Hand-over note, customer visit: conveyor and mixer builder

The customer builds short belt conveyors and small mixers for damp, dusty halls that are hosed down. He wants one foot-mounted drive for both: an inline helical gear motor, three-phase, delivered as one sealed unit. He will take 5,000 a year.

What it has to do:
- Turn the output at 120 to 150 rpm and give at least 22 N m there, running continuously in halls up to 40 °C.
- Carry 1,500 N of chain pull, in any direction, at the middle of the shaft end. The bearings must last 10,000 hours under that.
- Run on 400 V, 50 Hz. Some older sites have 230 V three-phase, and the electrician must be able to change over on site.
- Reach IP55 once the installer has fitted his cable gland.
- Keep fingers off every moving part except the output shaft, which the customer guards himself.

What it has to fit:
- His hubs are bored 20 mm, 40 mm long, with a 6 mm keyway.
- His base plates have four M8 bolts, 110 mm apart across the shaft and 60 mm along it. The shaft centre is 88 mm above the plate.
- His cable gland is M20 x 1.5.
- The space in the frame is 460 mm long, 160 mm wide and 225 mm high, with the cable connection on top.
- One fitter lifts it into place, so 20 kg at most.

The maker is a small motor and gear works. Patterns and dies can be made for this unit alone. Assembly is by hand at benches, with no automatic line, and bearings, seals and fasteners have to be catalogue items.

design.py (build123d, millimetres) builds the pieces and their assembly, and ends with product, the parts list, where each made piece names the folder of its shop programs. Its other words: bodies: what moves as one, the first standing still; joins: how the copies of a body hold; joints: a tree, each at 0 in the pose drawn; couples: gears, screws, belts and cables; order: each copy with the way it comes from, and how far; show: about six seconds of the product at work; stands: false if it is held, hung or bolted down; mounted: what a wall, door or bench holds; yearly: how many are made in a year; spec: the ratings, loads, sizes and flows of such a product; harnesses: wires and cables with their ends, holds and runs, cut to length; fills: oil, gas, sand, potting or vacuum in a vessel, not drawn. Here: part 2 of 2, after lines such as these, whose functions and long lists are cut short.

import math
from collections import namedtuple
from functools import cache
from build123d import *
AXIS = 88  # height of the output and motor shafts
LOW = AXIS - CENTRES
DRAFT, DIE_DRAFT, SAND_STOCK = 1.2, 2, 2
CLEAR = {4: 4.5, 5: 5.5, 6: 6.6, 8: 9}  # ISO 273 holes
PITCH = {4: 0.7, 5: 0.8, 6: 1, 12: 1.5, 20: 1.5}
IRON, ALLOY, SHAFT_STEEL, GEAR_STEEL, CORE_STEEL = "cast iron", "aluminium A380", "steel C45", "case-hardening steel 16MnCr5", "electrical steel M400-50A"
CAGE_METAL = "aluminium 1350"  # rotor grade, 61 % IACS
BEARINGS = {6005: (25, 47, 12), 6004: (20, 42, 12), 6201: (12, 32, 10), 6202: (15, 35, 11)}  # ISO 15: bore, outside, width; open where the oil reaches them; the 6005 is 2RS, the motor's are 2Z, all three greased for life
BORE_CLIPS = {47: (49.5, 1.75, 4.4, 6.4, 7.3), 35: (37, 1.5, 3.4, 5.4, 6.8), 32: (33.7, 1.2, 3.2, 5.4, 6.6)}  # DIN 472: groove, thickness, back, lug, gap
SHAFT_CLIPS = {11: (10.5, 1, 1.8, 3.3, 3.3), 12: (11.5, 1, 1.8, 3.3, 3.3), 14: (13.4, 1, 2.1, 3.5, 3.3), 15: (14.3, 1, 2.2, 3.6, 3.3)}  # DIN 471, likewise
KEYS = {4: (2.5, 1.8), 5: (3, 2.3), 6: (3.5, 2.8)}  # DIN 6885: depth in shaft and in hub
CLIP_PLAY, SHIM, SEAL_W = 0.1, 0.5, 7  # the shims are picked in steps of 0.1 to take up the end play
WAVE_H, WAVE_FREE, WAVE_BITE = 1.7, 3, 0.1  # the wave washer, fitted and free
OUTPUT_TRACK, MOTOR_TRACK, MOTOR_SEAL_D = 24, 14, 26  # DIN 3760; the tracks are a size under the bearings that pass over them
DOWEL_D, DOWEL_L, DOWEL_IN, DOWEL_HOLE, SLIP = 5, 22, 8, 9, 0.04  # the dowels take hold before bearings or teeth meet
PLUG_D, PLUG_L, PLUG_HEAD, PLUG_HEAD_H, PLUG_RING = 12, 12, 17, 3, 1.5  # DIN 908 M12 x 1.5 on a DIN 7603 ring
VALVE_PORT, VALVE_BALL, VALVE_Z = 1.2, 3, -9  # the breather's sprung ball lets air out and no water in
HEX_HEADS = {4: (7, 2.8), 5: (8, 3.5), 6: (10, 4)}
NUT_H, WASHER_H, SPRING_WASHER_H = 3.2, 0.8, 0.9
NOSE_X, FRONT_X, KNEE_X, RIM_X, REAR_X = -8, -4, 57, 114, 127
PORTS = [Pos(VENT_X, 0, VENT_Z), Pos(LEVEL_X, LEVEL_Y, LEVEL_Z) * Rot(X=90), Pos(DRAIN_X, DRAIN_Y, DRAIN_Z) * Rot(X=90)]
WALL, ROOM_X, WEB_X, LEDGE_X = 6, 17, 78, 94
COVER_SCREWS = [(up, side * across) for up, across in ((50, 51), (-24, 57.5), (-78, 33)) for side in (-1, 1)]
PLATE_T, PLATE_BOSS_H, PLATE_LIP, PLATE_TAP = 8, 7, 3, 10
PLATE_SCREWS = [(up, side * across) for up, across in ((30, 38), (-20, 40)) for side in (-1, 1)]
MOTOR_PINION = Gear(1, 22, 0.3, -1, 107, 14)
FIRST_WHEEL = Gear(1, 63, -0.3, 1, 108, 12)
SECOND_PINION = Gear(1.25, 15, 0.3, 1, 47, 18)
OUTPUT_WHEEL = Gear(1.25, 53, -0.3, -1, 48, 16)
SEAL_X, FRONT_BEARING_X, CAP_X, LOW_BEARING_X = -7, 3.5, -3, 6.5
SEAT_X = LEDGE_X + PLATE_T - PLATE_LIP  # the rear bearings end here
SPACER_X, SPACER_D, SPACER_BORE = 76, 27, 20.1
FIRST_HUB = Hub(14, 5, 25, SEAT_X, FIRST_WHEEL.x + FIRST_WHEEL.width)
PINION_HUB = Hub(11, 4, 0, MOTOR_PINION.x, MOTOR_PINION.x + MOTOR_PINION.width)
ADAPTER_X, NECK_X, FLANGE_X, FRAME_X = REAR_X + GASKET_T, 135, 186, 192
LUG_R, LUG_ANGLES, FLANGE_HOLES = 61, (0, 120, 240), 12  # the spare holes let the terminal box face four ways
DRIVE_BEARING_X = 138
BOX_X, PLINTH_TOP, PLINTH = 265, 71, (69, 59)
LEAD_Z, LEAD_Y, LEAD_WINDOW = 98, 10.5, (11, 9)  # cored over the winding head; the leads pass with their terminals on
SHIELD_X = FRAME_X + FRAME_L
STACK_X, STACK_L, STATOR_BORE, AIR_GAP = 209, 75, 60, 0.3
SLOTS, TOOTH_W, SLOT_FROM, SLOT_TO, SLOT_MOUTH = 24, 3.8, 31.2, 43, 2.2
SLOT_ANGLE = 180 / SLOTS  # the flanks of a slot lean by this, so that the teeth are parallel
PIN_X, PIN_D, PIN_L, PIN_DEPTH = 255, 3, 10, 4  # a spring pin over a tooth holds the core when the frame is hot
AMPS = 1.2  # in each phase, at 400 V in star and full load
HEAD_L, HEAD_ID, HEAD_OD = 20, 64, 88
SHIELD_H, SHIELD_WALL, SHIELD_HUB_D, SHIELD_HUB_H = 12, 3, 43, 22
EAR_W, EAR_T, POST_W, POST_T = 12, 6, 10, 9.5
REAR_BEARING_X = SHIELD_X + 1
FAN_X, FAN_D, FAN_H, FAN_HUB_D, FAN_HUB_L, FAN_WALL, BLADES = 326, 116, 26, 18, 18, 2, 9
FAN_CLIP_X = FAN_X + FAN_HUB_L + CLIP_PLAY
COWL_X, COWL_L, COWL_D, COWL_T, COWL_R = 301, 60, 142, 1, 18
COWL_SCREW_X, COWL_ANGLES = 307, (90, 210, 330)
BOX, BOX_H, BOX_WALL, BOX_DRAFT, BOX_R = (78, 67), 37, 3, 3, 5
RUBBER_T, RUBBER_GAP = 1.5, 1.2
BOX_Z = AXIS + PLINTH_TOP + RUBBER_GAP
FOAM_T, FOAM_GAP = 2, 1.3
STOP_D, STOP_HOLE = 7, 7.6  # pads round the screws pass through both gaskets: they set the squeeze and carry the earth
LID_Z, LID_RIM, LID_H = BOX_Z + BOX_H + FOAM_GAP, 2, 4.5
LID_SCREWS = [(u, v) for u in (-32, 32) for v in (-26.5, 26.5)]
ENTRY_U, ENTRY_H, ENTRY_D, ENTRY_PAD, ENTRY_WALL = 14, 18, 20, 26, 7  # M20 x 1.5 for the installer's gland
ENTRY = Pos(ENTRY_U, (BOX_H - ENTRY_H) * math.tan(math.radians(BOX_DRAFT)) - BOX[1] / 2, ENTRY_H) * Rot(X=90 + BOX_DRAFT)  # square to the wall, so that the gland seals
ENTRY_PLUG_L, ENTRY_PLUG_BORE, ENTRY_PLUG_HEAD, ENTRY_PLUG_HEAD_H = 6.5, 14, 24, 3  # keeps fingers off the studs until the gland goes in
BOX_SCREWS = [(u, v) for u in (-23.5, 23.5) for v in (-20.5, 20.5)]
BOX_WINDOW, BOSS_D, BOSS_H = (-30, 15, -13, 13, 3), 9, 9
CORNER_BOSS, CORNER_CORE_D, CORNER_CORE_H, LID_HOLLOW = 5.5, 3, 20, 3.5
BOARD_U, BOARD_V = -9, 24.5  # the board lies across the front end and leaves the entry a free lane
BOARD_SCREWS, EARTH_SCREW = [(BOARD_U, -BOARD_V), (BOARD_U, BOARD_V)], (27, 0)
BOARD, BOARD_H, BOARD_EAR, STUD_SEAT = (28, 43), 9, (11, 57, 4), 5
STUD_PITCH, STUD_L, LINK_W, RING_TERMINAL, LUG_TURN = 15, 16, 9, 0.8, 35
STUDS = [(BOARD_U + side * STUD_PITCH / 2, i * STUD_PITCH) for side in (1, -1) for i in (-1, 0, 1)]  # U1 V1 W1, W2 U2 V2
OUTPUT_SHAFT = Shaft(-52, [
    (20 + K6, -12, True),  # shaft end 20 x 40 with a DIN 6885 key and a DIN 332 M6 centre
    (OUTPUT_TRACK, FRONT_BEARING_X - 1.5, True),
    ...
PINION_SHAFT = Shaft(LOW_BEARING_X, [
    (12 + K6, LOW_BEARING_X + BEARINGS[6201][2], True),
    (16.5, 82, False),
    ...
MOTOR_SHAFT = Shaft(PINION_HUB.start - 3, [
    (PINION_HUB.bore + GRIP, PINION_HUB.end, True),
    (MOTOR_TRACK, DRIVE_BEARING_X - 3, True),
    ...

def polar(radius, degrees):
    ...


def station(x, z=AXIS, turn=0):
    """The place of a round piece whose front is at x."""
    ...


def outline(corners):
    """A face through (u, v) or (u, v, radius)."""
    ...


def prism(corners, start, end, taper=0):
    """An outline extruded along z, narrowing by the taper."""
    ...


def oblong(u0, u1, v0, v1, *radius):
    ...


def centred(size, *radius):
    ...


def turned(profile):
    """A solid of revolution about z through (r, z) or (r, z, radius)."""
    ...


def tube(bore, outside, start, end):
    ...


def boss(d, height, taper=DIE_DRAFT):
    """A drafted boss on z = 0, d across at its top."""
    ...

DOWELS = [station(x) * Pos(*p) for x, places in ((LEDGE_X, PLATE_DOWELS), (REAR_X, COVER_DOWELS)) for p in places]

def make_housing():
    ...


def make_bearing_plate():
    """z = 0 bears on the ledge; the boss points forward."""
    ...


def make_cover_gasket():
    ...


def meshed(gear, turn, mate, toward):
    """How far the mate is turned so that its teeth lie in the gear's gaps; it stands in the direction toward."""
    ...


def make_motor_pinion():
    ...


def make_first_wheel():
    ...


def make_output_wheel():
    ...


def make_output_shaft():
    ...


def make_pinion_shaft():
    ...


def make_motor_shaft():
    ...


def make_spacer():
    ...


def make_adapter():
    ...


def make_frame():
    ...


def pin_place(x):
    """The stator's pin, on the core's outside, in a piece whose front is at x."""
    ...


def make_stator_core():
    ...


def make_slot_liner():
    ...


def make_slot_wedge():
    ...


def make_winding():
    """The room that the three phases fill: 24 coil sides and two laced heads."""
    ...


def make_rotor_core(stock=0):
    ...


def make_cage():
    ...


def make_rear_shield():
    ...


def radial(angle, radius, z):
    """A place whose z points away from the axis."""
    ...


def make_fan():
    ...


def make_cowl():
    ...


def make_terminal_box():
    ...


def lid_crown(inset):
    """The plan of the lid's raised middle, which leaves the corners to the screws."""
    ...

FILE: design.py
def make_lid():
    with BuildPart() as lid:
        add(prism(centred(BOX, BOX_R), 0, LID_RIM, BOX_DRAFT))
        add(prism(lid_crown(1), LID_RIM, LID_H, 10))
        fillet(lid.edges().group_by(Axis.Z)[-1], 1)
        add(prism(lid_crown(LID_HOLLOW), 0, LID_H - LID_RIM, 10), mode=Mode.SUBTRACT)
        fillet(lid.faces().filter_by(Plane.XY).filter_by_position(Axis.Z, LID_RIM + 0.1, LID_H - 0.1).edges(), 0.8)
        with Locations(*LID_SCREWS):
            add(boss(STOP_D, -FOAM_GAP, 5))
            Hole(CLEAR[4] / 2)
    return lid.part


def make_lid_gasket():
    with BuildPart() as gasket:
        with BuildSketch():
            RectangleRounded(*BOX, BOX_R)
            add(outline(lid_crown(LID_HOLLOW)), mode=Mode.SUBTRACT)
            with Locations(*LID_SCREWS):
                Circle(STOP_HOLE / 2, mode=Mode.SUBTRACT)
        extrude(amount=FOAM_T)
    return gasket.part


def make_box_gasket():
    with BuildPart() as gasket:
        with BuildSketch():
            RectangleRounded(*PLINTH, 3)
            add(outline(oblong(*BOX_WINDOW)), mode=Mode.SUBTRACT)
            with Locations(*BOX_SCREWS):
                Circle(STOP_HOLE / 2, mode=Mode.SUBTRACT)
        extrude(amount=RUBBER_T)
    return gasket.part


def board_studs():
    return [Pos(u - BOARD_U, v, STUD_SEAT) * Rot(X=180) * make_screw(4, STUD_L, "hex") for u, v in STUDS]


def make_terminal_board():
    """The heads of the six studs are moulded in."""
    *ears, ear_h = BOARD_EAR
    with BuildPart() as board:
        add([prism(centred(BOARD, 3), 0, BOARD_H, DRAFT), prism(centred(ears, 4), 0, ear_h, DRAFT)])
        with Locations((0, -BOARD_V), (0, BOARD_V)):
            add([boss(CLEAR[4], ear_h, 1), Pos(Z=BOARD_H) * boss(8.6, ear_h - BOARD_H)], mode=Mode.SUBTRACT)
        add(board_studs(), mode=Mode.SUBTRACT)
    return board.part


def make_link():
    with BuildPart() as link:
        with BuildSketch():
            SlotCenterToCenter(STUD_PITCH, LINK_W)
            with GridLocations(STUD_PITCH, 0, 2, 1):
                Circle(CLEAR[4] / 2, mode=Mode.SUBTRACT)
        extrude(amount=WASHER_H)
    return link.part


# ---------------------------------------------------------------- bought parts
def make_bearing(number):
    """Inner ring, and outer ring with the room that balls and cage sweep; a 2Z closes it with shields, a 2RS with seals."""
    bore, outside, width = BEARINGS[number]
    race, lip, ball = bore + 0.32 * (outside - bore), bore + 0.68 * (outside - bore), 0.14 * (outside - bore)
    with BuildPart() as inner:
        add(tube(bore, race, 0, width))
        with Locations((0, 0, width / 2)):
            Torus((bore + outside) / 4, ball + 0.02, mode=Mode.SUBTRACT)
    with BuildPart() as outer:
        add([tube(lip, outside, 0, width), tube(race + 0.1, lip, 0.3, width - 0.3)])
        with Locations((0, 0, width / 2)):
            Torus((bore + outside) / 4, ball)
    return inner.part, outer.part


def make_shaft_seal(shaft, outside):
    """DIN 3760; the open side faces +z."""
    r, room = shaft / 2, (outside - shaft) / 2
    ring = [(0.93, 0), (1, 0.1), (1, 0.9), (0.93, 1), (0.76, 1), (0.72, 0.95), (0.72, 0.28)]
    lip = [(0.3, 0.28), (0.25, 0.42), (0.36, 0.6), (0.36, 0.88), (0.23, 0.95), (0, 0.72), (0.2, 0.28), (0.22, 0)]
    return turned([(r + a * room, b * SEAL_W) for a, b in ring] + [(r + a * SEAL_W, b * SEAL_W) for a, b in lip])


def make_bore_cap():
    r = BEARINGS[6201][1] / 2
    return turned([(0, 0), (r, 0, 0.8), (r, SEAL_W), (r - 2, SEAL_W), (r - 2, 2), (0, 2)])


def make_bore_circlip(bore):
    groove, thickness, back, lug, gap = BORE_CLIPS[bore]
    r, hole = groove / 2, 2.5
    reach = r - lug + hole
    turn = math.degrees(math.asin((gap / 2 + hole) / reach))
    with BuildPart() as clip:
        with BuildSketch() as flat:
            Circle(r + back)
            with Locations((0, -0.2 * back)):
                Circle(r - 0.8 * back, mode=Mode.SUBTRACT)
            with Locations(Rot(Z=turn) * Pos(-gap / 4, -r)):
                Rectangle(2 * hole + gap / 2, 2 * lug)
            mirror(about=Plane.YZ)
            Circle(r, mode=Mode.INTERSECT)
            Rectangle(gap, groove, align=(Align.CENTER, Align.MAX), mode=Mode.SUBTRACT)
            fillet(flat.vertices(), 0.2 * back)
            with Locations(*[polar(reach, side * turn - 90) for side in (-1, 1)]):
                Circle(hole / 2, mode=Mode.SUBTRACT)
        extrude(amount=thickness)
    return clip.part


def make_shaft_circlip(shaft):
    groove, thickness, back, lug, gap = SHAFT_CLIPS[shaft]
    r, hole = groove / 2, 1.7
    across = gap / 2 + hole
    with BuildPart() as clip:
        with BuildSketch() as flat:
            with Locations((0, 0.2 * back)):
                Circle(r + 0.8 * back)
            with Locations((-across, -0.6 * r), (across, -0.6 * r)):
                Rectangle(2 * hole, r + lug, align=(Align.CENTER, Align.MAX))
            Circle(r + lug, mode=Mode.INTERSECT)
            Circle(r, mode=Mode.SUBTRACT)
            Rectangle(gap, r + 2 * lug, align=(Align.CENTER, Align.MAX), mode=Mode.SUBTRACT)
            fillet(flat.vertices(), 0.15 * back)
            with Locations(*[(side * across, -math.sqrt((r + lug - hole)**2 - across**2)) for side in (-1, 1)]):
                Circle(hole / 2, mode=Mode.SUBTRACT)
        extrude(amount=thickness)
    return clip.part


def make_key(width, length):
    with BuildPart() as key:
        with BuildSketch():
            SlotOverall(length, width)
        extrude(amount=width)
        chamfer(key.edges().filter_by(Plane.XY), 0.25)
    return key.part


def make_wave_washer():
    wave = (WAVE_H - 0.4) / 2 + WAVE_BITE
    inner, outer = (Edge.make_spline([(*polar(r, a), wave - WAVE_BITE + polar(wave, 3 * a)[0]) for a in range(0, 360, 10)], periodic=True) for r in (14.5, 17.3))
    with BuildPart() as washer:
        extrude(Face.make_surface_from_curves(inner, outer), amount=0.4, dir=(0, 0, 1))
    return washer.part


def slit_ring(bore, outside, length, slit):
    """A DIN 127 spring washer pressed flat, or an ISO 8752 spring pin."""
    with BuildPart() as ring:
        add(tube(bore, outside, 0, length))
        add(prism(oblong(0, outside, -slit / 2, slit / 2), 0, length), mode=Mode.SUBTRACT)
    return ring.part


def hexagon(across, start, end):
    return prism([polar(across / math.sqrt(3), a) for a in range(0, 360, 60)], start, end)


def make_plug(vented=False):
    with BuildPart() as plug:
        add([turned([(0, 0), (PLUG_HEAD / 2, 0), (PLUG_HEAD / 2, PLUG_HEAD_H, 0.6), (0, PLUG_HEAD_H)]), tube(0, PLUG_D, -PLUG_L, 0)])
        add(hexagon(6, PLUG_HEAD_H - 7, PLUG_HEAD_H), mode=Mode.SUBTRACT)
        if vented:
            Hole(VALVE_PORT / 2)
            with Locations((0, 0, VALVE_Z)):
                Cylinder(VALVE_BALL / 2 + 0.25, VALVE_BALL + 1, align=(Align.CENTER, Align.CENTER, Align.MIN), mode=Mode.SUBTRACT)
            with Locations((0, 0, VALVE_Z + 0.4 * VALVE_BALL)):
                Sphere(VALVE_BALL / 2)
    return plug.part


def make_entry_plug():
    """A moulded plug, hollow behind, with a screwdriver slot."""
    r = ENTRY_PLUG_HEAD / 2
    with BuildPart() as plug:
        add([turned([(0, 0), (r, 0), (r, ENTRY_PLUG_HEAD_H, 0.6), (0, ENTRY_PLUG_HEAD_H)]), tube(ENTRY_PLUG_BORE, ENTRY_D, -ENTRY_PLUG_L, 0)])
        add(prism(centred((16, 2)), ENTRY_PLUG_HEAD_H / 2, ENTRY_PLUG_HEAD_H), mode=Mode.SUBTRACT)
    return plug.part


def make_screw(d, length, head):
    with BuildPart() as screw:
        add(tube(0, d, -length, 0))
        if head == "hex":  # ISO 4017
            add(hexagon(HEX_HEADS[d][0], 0, HEX_HEADS[d][1]))
        elif head == "socket":  # ISO 4762
            add(tube(0, 1.7 * d, 0, d))
            add(hexagon(0.8 * d, 0.45 * d, d), mode=Mode.SUBTRACT)
        else:  # ISO 7045
            add(turned([(0, 0), (d, 0), (d, 3.1, 1.7), (0, 3.1)]))
            add([prism(centred(size), 1.3, 3.1) for size in ((4.4, 1), (1, 4.4))], mode=Mode.SUBTRACT)
    return screw.part


def make_nut():
    with BuildPart() as nut:
        add(hexagon(HEX_HEADS[4][0], 0, NUT_H))
        Hole(2)
    return nut.part


def key_place(shaft, index, z=AXIS, turn=0):
    width, _, middle, d = shaft.keyways[index]
    return station(middle, z, turn) * Pos(d / 2 - KEYS[width][0], 0) * Rot(Y=90)


OUTPUT_TURN = 0
PINION_TURN = meshed(OUTPUT_WHEEL, OUTPUT_TURN, SECOND_PINION, 180)
MOTOR_TURN = meshed(FIRST_WHEEL, PINION_TURN, MOTOR_PINION, 0)
BOARD_Z = BOX_Z + BOSS_H
RING_Z = BOARD_Z + BOARD_H  # the winding's terminals stay under the lower nuts; links and supply go on top
CLAMP_Z = RING_Z + RING_TERMINAL + SPRING_WASHER_H + NUT_H
# Star connection: three links lie in three layers on W2, U2 and V2, and washers fill the rest
LINKS = [(STUDS[-1][0], side * STUD_PITCH / 2, CLAMP_Z + layer * WASHER_H) for layer, side in enumerate((-1, 1, -1))]
STUD_WASHERS = [(u, -2 * v, z) for u, v, z in LINKS] + [(u, v, CLAMP_Z) for u, v in STUDS[:3]]
STACK_TOPS = [(*p, CLAMP_Z + layers * WASHER_H) for p, layers in zip(STUDS, (1, 1, 1, 3, 3, 3))]
# Spring washers keep the pressure on each contact; the box's screws bond it to the frame
SPRING_WASHERS = [*[(*p, BOX_Z + BOX_WALL) for p in BOX_SCREWS], *[(*p, RING_Z + RING_TERMINAL) for p in STUDS], *STACK_TOPS, (*EARTH_SCREW, BOARD_Z + WASHER_H)]

if __name__ == "__main__":
    b6005, b6004, b6201, b6202 = (make_bearing(number) for number in BEARINGS)
    motor_seal, liner, wedge, link = make_shaft_seal(MOTOR_TRACK, MOTOR_SEAL_D), make_slot_liner(), make_slot_wedge(), make_link()
    plug, ring, dowel, nut, washer = make_plug(), tube(12.2, 16, 0, PLUG_RING), tube(0, DOWEL_D, 0, DOWEL_L), make_nut(), tube(4.3, 9, 0, WASHER_H)
    m6x16, m5x16, cap_screw, stud = make_screw(6, 16, "hex"), make_screw(5, 16, "hex"), make_screw(5, 16, "socket"), make_screw(4, STUD_L, "hex")
    m4x12, m4x8, spring_washer = make_screw(4, 12, "pan"), make_screw(4, 8, "hex"), slit_ring(4.6, 7.6, SPRING_WASHER_H, 0.3)
    back, box = Rot(X=180), Pos(BOX_X, 0)
    assembly = Compound(children=[
        Location() * make_housing(),  # Housing-1
        station(LEDGE_X) * make_bearing_plate(),  # Bearing plate-1
        *[station(LEDGE_X + PLATE_T) * Pos(*p) * cap_screw for p in PLATE_SCREWS],  # Plate screw
        *[place * Pos(Z=-DOWEL_IN) * dowel for place in DOWELS],  # Dowel
        station(OUTPUT_SHAFT.start, turn=OUTPUT_TURN) * make_output_shaft(),  # Output shaft-1
        key_place(OUTPUT_SHAFT, 0, turn=OUTPUT_TURN) * make_key(*OUTPUT_SHAFT.keyways[0][:2]),  # Output key-1
        key_place(OUTPUT_SHAFT, 1, turn=OUTPUT_TURN) * make_key(*OUTPUT_SHAFT.keyways[1][:2]),  # Output wheel key-1
        station(OUTPUT_WHEEL.x, turn=OUTPUT_TURN) * make_output_wheel(),  # Output wheel-1
        station(SPACER_X) * make_spacer(),  # Spacer-1
        station(FRONT_BEARING_X) * b6005[0],  # Bearing 6005 inner ring-1
        station(FRONT_BEARING_X) * b6005[1],  # Bearing 6005 outer ring-1
        station(SEAT_X) * back * b6004[0],  # Bearing 6004 inner ring-1
        station(SEAT_X) * back * b6004[1],  # Bearing 6004 outer ring-1
        station(FRONT_BEARING_X) * tube(37, 46.9, -SHIM, 0),  # Output shim-1
        station(FRONT_BEARING_X - SHIM) * back * make_bore_circlip(47),  # Bore circlip 47-1
        station(SEAL_X) * make_shaft_seal(OUTPUT_TRACK, 47),  # Output seal-1
        station(PINION_SHAFT.start, LOW, PINION_TURN) * make_pinion_shaft(),  # Pinion shaft-1
        key_place(PINION_SHAFT, 0, LOW, PINION_TURN) * make_key(*PINION_SHAFT.keyways[0][:2]),  # First wheel key-1
        station(FIRST_WHEEL.x, LOW, PINION_TURN) * make_first_wheel(),  # First wheel-1
        station(FIRST_HUB.end, LOW) * make_shaft_circlip(14),  # Shaft circlip 14-1
        station(LOW_BEARING_X, LOW) * b6201[0],  # Bearing 6201 inner ring-1
        station(LOW_BEARING_X, LOW) * b6201[1],  # Bearing 6201 outer ring-1
        station(SEAT_X, LOW) * back * b6202[0],  # Bearing 6202 inner ring-1
        station(SEAT_X, LOW) * back * b6202[1],  # Bearing 6202 outer ring-1
        *[station(x) * b6202[0] for x in (DRIVE_BEARING_X, REAR_BEARING_X)],  # Bearing 6202 2Z inner ring
        *[station(x) * b6202[1] for x in (DRIVE_BEARING_X, REAR_BEARING_X)],  # Bearing 6202 2Z outer ring
        station(LOW_BEARING_X, LOW) * tube(22, 31.9, -SHIM, 0),  # Pinion shaft shim-1
        station(LOW_BEARING_X - SHIM, LOW) * back * make_bore_circlip(32),  # Bore circlip 32-1
        station(CAP_X, LOW) * make_bore_cap(),  # Bore cap-1
        *[port * ring for port in PORTS],  # Plug ring
        PORTS[0] * Pos(Z=PLUG_RING) * make_plug(vented=True),  # Vent plug-1
        *[port * Pos(Z=PLUG_RING) * plug for port in PORTS[1:]],  # Oil plug
        station(REAR_X) * make_cover_gasket(),  # Cover gasket-1
        station(ADAPTER_X) * make_adapter(),  # Adapter-1
        *[station(NECK_X) * Pos(*p) * m6x16 for p in COVER_SCREWS],  # Cover screw
        station(DRIVE_BEARING_X + BEARINGS[6202][2]) * make_bore_circlip(35),  # Bore circlip 35-1
        *[place * motor_seal for place in (station(ADAPTER_X + SEAL_W) * back, station(SHIELD_X + SHIELD_HUB_H) * back)],  # Motor seal
        station(MOTOR_SHAFT.start, turn=MOTOR_TURN) * make_motor_shaft(),  # Motor shaft-1
        key_place(MOTOR_SHAFT, 0, turn=MOTOR_TURN) * make_key(*MOTOR_SHAFT.keyways[0][:2]),  # Pinion key-1
        station(MOTOR_PINION.x, turn=MOTOR_TURN) * make_motor_pinion(),  # Motor pinion-1
        station(PINION_HUB.start) * back * make_shaft_circlip(11),  # Shaft circlip 11-1
        station(FAN_CLIP_X, turn=MOTOR_TURN + 90) * make_shaft_circlip(12),  # Shaft circlip 12-1
        station(DRIVE_BEARING_X) * back * make_shaft_circlip(15),  # Shaft circlip 15-1
        station(STACK_X) * make_rotor_core(),  # Rotor core-1
        station(STACK_X) * make_cage(),  # Cage-1
        station(STACK_X) * make_stator_core(),  # Stator core-1
        *[station(STACK_X, turn=i * 360 / SLOTS) * liner for i in range(SLOTS)],  # Slot liner
        *[station(STACK_X, turn=i * 360 / SLOTS) * wedge for i in range(SLOTS)],  # Slot wedge
        station(STACK_X) * make_winding(),  # Winding-1
        station(FRAME_X) * make_frame(),  # Frame-1
        station(FRAME_X) * pin_place(FRAME_X) * Pos(Z=-PIN_DEPTH) * slit_ring(1.8, PIN_D, PIN_L, 0.4),  # Stator pin-1
        *[station(x) * Pos(polar(LUG_R, a)) * way * m5x16 for x, way in ((FLANGE_X, back), (SHIELD_X + EAR_T, Location())) for a in LUG_ANGLES],  # Shield screw
        station(REAR_BEARING_X + BEARINGS[6202][2]) * make_wave_washer(),  # Wave washer-1
        station(SHIELD_X) * make_rear_shield(),  # Rear shield-1
        station(FAN_X, turn=MOTOR_TURN) * make_fan(),  # Fan-1
        station(COWL_X) * make_cowl(),  # Cowl-1
        *[station(COWL_SCREW_X) * radial(a, COWL_D / 2, 0) * m4x8 for a in COWL_ANGLES],  # Cowl screw
        box * Pos(Z=BOX_Z - RUBBER_T) * make_box_gasket(),  # Box gasket-1
        box * Pos(Z=BOX_Z) * make_terminal_box(),  # Terminal box-1
        box * Pos(Z=BOX_Z) * ENTRY * make_entry_plug(),  # Blanking plug-1
        *[box * Pos(*p) * spring_washer for p in SPRING_WASHERS],  # Spring washer
        *[box * Pos(*p, BOX_Z + BOX_WALL + SPRING_WASHER_H) * m4x12 for p in BOX_SCREWS],  # Box screw
        box * Pos(BOARD_U, 0, BOARD_Z) * make_terminal_board(),  # Terminal board-1
        *[box * Pos(*p, BOARD_Z + BOARD_EAR[2]) * m4x12 for p in BOARD_SCREWS],  # Board screw
        *[box * Pos(*p, BOARD_Z + STUD_SEAT) * back * stud for p in STUDS],  # Stud
        *[box * Pos(*p, CLAMP_Z - NUT_H) * nut for p in STUDS],  # Stud nut
        *[box * Pos(*p) * Rot(Z=90) * link for p in LINKS],  # Link
        *[box * Pos(*p) * washer for p in (*STUD_WASHERS, (*EARTH_SCREW, BOARD_Z))],  # Washer
        *[box * Pos(*p) * Pos(Z=SPRING_WASHER_H) * nut for p in STACK_TOPS],  # Terminal nut
        box * Pos(*EARTH_SCREW, BOARD_Z + WASHER_H + SPRING_WASHER_H) * make_screw(4, 8, "pan"),  # Earth screw-1
        box * Pos(Z=LID_Z - FOAM_T) * make_lid_gasket(),  # Lid gasket-1
        box * Pos(Z=LID_Z) * make_lid(),  # Lid-1
        *[box * Pos(*p, LID_Z + LID_RIM) * m4x12 for p in LID_SCREWS],  # Lid screw
    ])

GREY = "#8b9097 paint"  # sprayed on the unit except its bare terminal box, on the cover and shield screws and plugs too; the pieces list their own coats


def made(folder, material, finish, **more):
    return {"folder": folder, "material": material, "finish": finish, **more}


def bought(name, material, finish, grams, **more):
    return {"bought": name, "material": material, "finish": finish, "grams": grams, **more}


def copies(name, *numbers):
    """The first n copies of a piece, or those from one number to another."""
    return [f"{name}-{i}" for i in range(numbers[0] if numbers[1:] else 1, numbers[-1] + 1)]


def rings(number, copy=1):
    return [f"Bearing {number} {ring} ring-{copy}" for ring in ("inner", "outer")]


def put(what, way=None, travel=None, **more):
    return {"put": [what] if isinstance(what, str) else what, **({"from": way, "travel": travel} if way else {}), **more}


def outward(angle, length=1):
    up, across = polar(length, angle)
    return [0, -across, up]


def leads(name, side, nets, lengths):
    """Three leads of the winding: through the frame in one sleeve, then up through the box's floor to one row of studs."""
    x, y, row = FRAME_X + LEAD_Z, side * LEAD_Y, STUDS[:3] if side < 0 else STUDS[3:]
    head = AXIS + math.sqrt(HEAD_OD**2 / 4 - LEAD_Y**2)
    ways = [polar(-side, side * v / STUD_PITCH * LUG_TURN) for _, v in row]  # the outer terminals turn toward the middle
    return {
        "name": name, "after": "Stator pin-1",
        "ends": {"coils": {"on": "Winding-1", "by": "lead", "at": [x, y, head], "out": UP, "row": AFT, "pitch": 2},
                 **{net: {"on": f"Stud-{STUDS.index(p) + 1}", "by": "ring M4", "at": [BOX_X + p[0], p[1], RING_Z], "out": [*way, 0], "row": UP, "after": "Board screw-2"}
                    for net, p, way in zip(nets, row, ways)}},
        "holds": {"fork": {"at": [x - 11, y, BOX_Z - 9], "along": FORE}},
        "runs": [{"via": ["coils", 24, "fork"], "cover": "sleeve"},
                 *[["fork", length, [BOX_X + u - side * 10, 0.4 * v, BOX_Z + BOX_WALL], net] for net, (u, v), length in zip(nets, row, lengths)]],
        "wires": [[net, f"coils.{pin}", f"{net}.1", f"0.5 mm2 silicone {colour}", AMPS] for pin, (net, colour) in enumerate(zip(nets, ("black", "brown", "grey")), 1)],
    }


FORE, AFT, UP, DOWN, NEAR = [-1, 0, 0], [1, 0, 0], [0, 0, 1], [0, 0, -1], [0, -1, 0]
PLUG_THREAD = [{"male": True, "d": PLUG_D, "pitch": PITCH[12], "from": [0, 0, -2.25], "to": [0, 0, -PLUG_L]}]
STAGES = [-MOTOR_PINION.teeth / FIRST_WHEEL.teeth, -SECOND_PINION.teeth / OUTPUT_WHEEL.teeth]

product = {
    "name": "Inline helical gear motor",
    "yearly": 5000,
    "pieces": {
        "Housing": made("housing", IRON, GREY),
        "Bearing plate": made("bearing_plate", IRON, "cast iron"),
        "Adapter": made("adapter", IRON, GREY),
        "Cover gasket": made("cover_gasket", "vulcanised fibre", "#3c4038 plastic"),
        "Output shaft": made("output_shaft", SHAFT_STEEL, "bright steel"),
        "Spacer": made("spacer", SHAFT_STEEL, "bright steel"),
        "Motor shaft": made("motor_shaft", SHAFT_STEEL, "bright steel"),
        **{name: made(name.lower().replace(" ", "_"), GEAR_STEEL, "steel") for name in ("Output wheel", "Pinion shaft", "First wheel", "Motor pinion")},
        "Frame": made("frame", ALLOY, GREY),
        "Rear shield": made("rear_shield", ALLOY, GREY),
        "Stator core": made("stator_core", CORE_STEEL, "steel"),
        "Slot liner": made("slot_liner", "polyester film", "white plastic", flexible=True),
        "Slot wedge": made("slot_wedge", "polyester film", "white plastic", flexible=True),
        "Winding": made("winding", "copper winding", "copper"),
        "Rotor core": made("rotor_core", CORE_STEEL, "steel"),
        "Cage": made("cage", CAGE_METAL, "aluminium"),
        "Fan": made("fan", "PP-GF30", "black plastic"),
        "Cowl": made("cowl", "steel DC01", GREY),
        "Terminal box": made("terminal_box", ALLOY, "aluminium"),
        "Lid": made("lid", ALLOY, "aluminium"),
        "Box gasket": made("box_gasket", "rubber NBR", "black rubber"),
        "Lid gasket": made("lid_gasket", "foam", "black rubber"),  # closed-cell EPDM
        "Terminal board": made("terminal_board", "BMC", "#d8d2c0 plastic"),
        "Link": made("link", "brass C260", "brass"),
        **{f"Bearing 6005 {ring} ring": bought("deep groove ball bearing 6005 2RS sealed, greased for life, 25 x 47 x 12, 11.9 kN", "bearing steel 100Cr6", "steel", grams)
           for ring, grams in (("inner", 30), ("outer", 50))},  # it stands above the oil and out of the splash
        **{f"Bearing {number} {ring} ring": {"bought": f"BEARING {number}"} for number in BEARINGS if number != 6005 for ring in ("inner", "outer")},
        **{f"Bearing 6202 2Z {ring} ring": {"bought": "BEARING 6202"} for ring in ("inner", "outer")},
        **{f"Bore circlip {d}": bought(f"bore circlip DIN 472 {d} x {t}, groove {groove} x {t + CLIP_PLAY:g}", "spring steel", "blackened spring steel", grams, flexible=True)
           for (d, (groove, t, *_)), grams in zip(BORE_CLIPS.items(), (6.5, 3.3, 2.3))},
        **{f"Shaft circlip {d}": bought(f"shaft circlip DIN 471 {d} x {t}, groove {groove} x {t + CLIP_PLAY:g}", "spring steel", "blackened spring steel", 0.6, flexible=True)
           for d, (groove, t, *_) in SHAFT_CLIPS.items()},
        **{name: bought(f"parallel key DIN6885 A {w} x {w} x {length}, steel C45", "steel C45", "bright steel", round(w * w * length / 133, 1))
           for name, (w, length, *_) in zip(("Output key", "Output wheel key", "First wheel key", "Pinion key"), OUTPUT_SHAFT.keyways + PINION_SHAFT.keyways + MOTOR_SHAFT.keyways)},
        "Output shim": bought("shim ring 37 x 47 x 0.5, steel, DIN 988", "steel", "steel", 2.6),
        "Pinion shaft shim": bought("shim ring 22 x 32 x 0.5, steel, DIN 988", "steel", "steel", 1.7),
        "Output seal": bought(f"rotary shaft seal {OUTPUT_TRACK} x 47 x 7, type A, nbr", "rubber", "#45463c rubber", 16),  # the room between it and the bearing is packed with grease
        "Motor seal": bought(f"rotary shaft seal {MOTOR_TRACK} x {MOTOR_SEAL_D} x 7, type A, nbr", "rubber", "black rubber", 5.5),  # the rear one is packed with grease
        "Bore cap": bought("bore sealing cap 32 x 7, nbr on steel", "rubber", GREY, 9),
        "Wave washer": bought(f"wave spring washer for bearing 6202, 34.6 x 29 x 0.4, {WAVE_FREE} high free, 60 N at {WAVE_H}", "spring steel", "bright steel", 0.9, flexible=True),
        "Vent plug": bought("breather valve plug DIN908 M12x1.5, steel, hexagon socket 6, with a sprung ball that opens outward at 0.2 bar", "mild steel S235", GREY, 13, threads=PLUG_THREAD),
        "Oil plug": bought("screw plug DIN908 M12x1.5, steel, hexagon socket 6", "mild steel S235", GREY, 13, threads=PLUG_THREAD),
        "Plug ring": bought("flat sealing ring DIN 7603 12 x 16 x 1.5, copper, for M12", "copper, annealed", "copper", 1.1),
        "Blanking plug": bought("blanking plug M20 x 1.5, polyamide, slotted head 24", "PA6-GF30", "black plastic", 3,
                                threads=[{"male": True, "d": ENTRY_D, "pitch": PITCH[20], "from": [0, 0, -0.5], "to": [0, 0, -ENTRY_PLUG_L]}]),  # the installer's gland takes its place
        "Stator pin": bought("spring pin 3 x 10, ISO 8752", "spring steel", "blackened spring steel", 0.35),
        "Spring washer": bought("spring lock washer M4, DIN 127 B, 4.1 x 7.6 x 0.9", "zinc steel", "zinc steel", 0.19),
        "Dowel": {"bought": f"ISO2338 {DOWEL_D}x{DOWEL_L}"},
        "Plate screw": {"bought": "ISO4762 M5x16"},
        "Cover screw": {"bought": "ISO4017 M6x16", "finish": GREY},
        "Shield screw": {"bought": "ISO4017 M5x16", "finish": GREY},
        **{name: {"bought": "ISO7045 M4x12"} for name in ("Box screw", "Board screw", "Lid screw")},
        "Cowl screw": {"bought": "ISO4017 M4x8"},
        "Earth screw": {"bought": "ISO7045 M4x8"},
        **{name: {"bought": size, "material": "brass C260", "finish": "brass"}
           for name, size in (("Stud", "ISO4017 M4x16"), ("Stud nut", "ISO4032 M4"), ("Terminal nut", "ISO4032 M4"), ("Washer", "ISO7089 M4"))},
    },
    "bodies": {
        "case": ["Housing-1"],
        "rotor": ["Motor shaft-1", "Rotor core-1", "Cage-1", "Motor pinion-1", "Pinion key-1", "Fan-1", *[f"Shaft circlip {d}-1" for d in (11, 12, 15)], *copies("Bearing 6202 2Z inner ring", 2)],
        "countershaft": ["Pinion shaft-1", "First wheel-1", "First wheel key-1", "Shaft circlip 14-1", "Bearing 6201 inner ring-1", "Bearing 6202 inner ring-1"],
        "output": ["Output shaft-1", "Output wheel-1", "Output key-1", "Output wheel key-1", "Spacer-1", "Bearing 6005 inner ring-1", "Bearing 6004 inner ring-1"],
    },
    "joins": [
        *[[a, b, "press"] for a, b in (
            ("Output wheel-1", "Output shaft-1"), ("First wheel-1", "Pinion shaft-1"), ("Motor pinion-1", "Motor shaft-1"), ("Output key-1", "Output shaft-1"),
            ("Rotor core-1", "Motor shaft-1"), ("Fan-1", "Motor shaft-1"), ("Stator core-1", "Frame-1"), ("Stator pin-1", "Frame-1"), ("Stator pin-1", "Stator core-1"),  # rotor core and frame are shrunk on hot
            ("Output seal-1", "Housing-1"), ("Bore cap-1", "Housing-1"),
            ("Motor seal-1", "Adapter-1"), ("Motor seal-2", "Rear shield-1"), ("Bearing 6005 inner ring-1", "Output shaft-1"), ("Bearing 6004 inner ring-1", "Output shaft-1"),
            ("Bearing 6201 inner ring-1", "Pinion shaft-1"), ("Bearing 6202 inner ring-1", "Pinion shaft-1"),
            *[(ring, "Motor shaft-1") for ring in copies("Bearing 6202 2Z inner ring", 2)], *[(pin, "Housing-1") for pin in copies("Dowel", 4)])],
        ["Cage-1", "Rotor core-1", "overmould"],
        *[["Terminal board-1", stud, "overmould"] for stud in copies("Stud", 6)],
        *[[screw, holder, "glue"] for screws, holder in (  # thread locker of medium strength
            (copies("Plate screw", 4) + copies("Cover screw", 6), "Housing-1"), (copies("Shield screw", 6), "Frame-1"),
            (copies("Cowl screw", 3), "Rear shield-1"), (copies("Board screw", 2), "Terminal box-1")) for screw in screws],
        *[[strip, holder, "glue"] for strip in copies("Slot liner", SLOTS) + copies("Slot wedge", SLOTS) for holder in ("Stator core-1", "Winding-1")],  # varnish
    ],
    "joints": [{"name": name, "type": "hinge", "on": "case", "moves": body, "at": [x, 0, z], "axis": AFT}
               for name, body, x, z in (("motor", "rotor", STACK_X, AXIS), ("pinion shaft", "countershaft", KNEE_X, LOW), ("output", "output", KNEE_X, AXIS))],
    "couples": [{"follows": "pinion shaft", "drive": "motor", "ratio": STAGES[0], "between": ["First wheel-1", "Motor pinion-1"]},
                {"follows": "output", "drive": "pinion shaft", "ratio": STAGES[1], "between": ["Output wheel-1", "Pinion shaft-1"]}],
    "order": [
        put("Housing-1"),
        put(copies("Dowel", 4), AFT, 50),
        {"group": "gear set", "steps": [
            put("Output shaft-1"), put("Output wheel key-1", UP, 10), put("Output wheel-1", AFT, 60), put("Spacer-1", AFT, 30), put(rings(6004), AFT, 20), put(rings(6005), FORE, 80),
            {"group": "countershaft", "steps": [put("Pinion shaft-1"), put(rings(6201), FORE, 20), put(rings(6202), AFT, 40), put("First wheel key-1", UP, 10)]},
            put("@countershaft", DOWN, 30), put("Bearing plate-1", AFT, 45), put("First wheel-1", AFT, 30), put("Shaft circlip 14-1", AFT, 10)]},
        put("@gear set", AFT, 190),
        put(copies("Plate screw", 4), AFT, 50),
        put(["Output shim-1", "Pinion shaft shim-1"], FORE, 70), put(["Bore circlip 47-1", "Bore circlip 32-1"], FORE, 70), put(["Output seal-1", "Bore cap-1"], FORE, 60),
        put("Output key-1", UP, 10), put("Cover gasket-1", AFT, 20),
        {"group": "motor", "steps": [
            put("Adapter-1"), put(rings("6202 2Z"), AFT, 65), put("Bore circlip 35-1", AFT, 55),
            {"group": "rotor", "steps": [put("Rotor core-1"), put("Cage-1", AFT, 90), put("Motor shaft-1", FORE, 150), put(rings("6202 2Z", 2), AFT, 50)]},  # the cage is cast in the core, which goes on at 250 C
            put("@rotor", AFT, 100), put("Shaft circlip 15-1", FORE, 40), put("Motor seal-1", FORE, 35),
            put("Pinion key-1", UP, 10), put("Motor pinion-1", FORE, 25), put("Shaft circlip 11-1", FORE, 10),
            {"group": "stator", "steps": [
                put("Stator core-1"), put(copies("Slot liner", SLOTS), AFT, 85), put(copies("Slot wedge", SLOTS), AFT, 85), put("Winding-1", in_place="wound"),  # wedges and coils are drawn in together
                put("Frame-1", FORE, 120), put("Stator pin-1", outward(SLOT_ANGLE), 30)]},
            put("@stator", AFT, 170), *[put(f"Shield screw-{i}", path=[[-20, 0, 0], outward(a, 40)]) for i, a in enumerate(LUG_ANGLES, 1)],
            {"group": "rear shield", "steps": [put("Rear shield-1"), put("Motor seal-2", AFT, 10), put("Wave washer-1", FORE, 25)]},
            put("@rear shield", AFT, 55), put(copies("Shield screw", 4, 6), AFT, 20), put("Fan-1", AFT, 30), put("Shaft circlip 12-1", AFT, 15), put("Cowl-1", AFT, 60),
            *[put(f"Cowl screw-{i}", outward(a), 15) for i, a in enumerate(COWL_ANGLES, 1)],
            put("Box gasket-1", UP, 10), put("Terminal box-1", UP, 10), put(copies("Spring washer", 4), UP, 40), put(copies("Box screw", 4), UP, 50),
            {"group": "board", "steps": [put("Terminal board-1"), put(copies("Stud", 6), DOWN, 25)]},  # the studs stand in the mould
            put("@board", UP, 40), put(copies("Board screw", 2), UP, 40), put(copies("Spring washer", 5, 10), UP, 35), put(copies("Stud nut", 6), UP, 25),
            put(["Link-1", "Washer-1", *copies("Washer", 4, 7)], UP, 35), put(["Link-2", "Washer-2"], UP, 25), put(["Link-3", "Washer-3"], UP, 25),
            put(copies("Spring washer", 11, 17), UP, 35), put(copies("Terminal nut", 6), UP, 25), put("Earth screw-1", UP, 40),
            put("Lid gasket-1", UP, 10), put("Lid-1", UP, 10), put(copies("Lid screw", 4), UP, 20),
            put("Blanking plug-1", outward(90 + BOX_DRAFT), 15)]},  # square to the leaning wall
        put("@motor", AFT, 40),  # along the dowels; the free rotor turns as its pinion slides into mesh
        *[put(f"Cover screw-{i}", path=[[25, 0, 0], [0, -across, up]]) for i, (up, across) in enumerate(COVER_SCREWS, 1)],
        put(copies("Plug ring", 2, 3), NEAR, 30), put(copies("Oil plug", 2), NEAR, 40), put("Plug ring-1", UP, 10), put("Vent plug-1", UP, 20),
    ],
    "harnesses": [leads("Phase starts", -1, ("U1", "V1", "W1"), (36, 39, 42)), leads("Phase ends", 1, ("W2", "U2", "V2"), (69, 68, 70))],
    "spec": {
        "volts": 400, "watts": 370,  # at the motor's shaft; it draws 525 W through the installer's motor-protective breaker
        "ip": 55,  # once the installer's gland closes the cable entry
        "size": [COWL_X + COWL_L - OUTPUT_SHAFT.start, 146, 203], "grams": 17000,
        "mates": [["Output shaft-1", "keyed shaft 20"], ["Terminal box-1", "M20x1.5"], ["Housing-1", "foot holes 110 x 60 for M8"]],
        "work": [{"drive": "motor", "by": "motor", "out": "output", "travel": 360 * math.prod(STAGES), "newtons": 25000, "rated": 2600}],
        "loads": [{"joint": "output", "newton_metres": 26}, {"on": "Output shaft-1", "newtons": 1500, "way": DOWN, "at": [OUTPUT_SHAFT.keyways[0][2], 0, AXIS]}],
    },
    "show": [{"move": {"motor": 360 / math.prod(STAGES)}, "seconds": 6, "steady": True}],
    "fills": [{"in": "Housing-1", "of": "mineral oil", "litres": 0.24}],
    "stands": False,  # the motor overhangs the feet, so the unit is bolted down
    "mounted": ["Housing-1"],
}
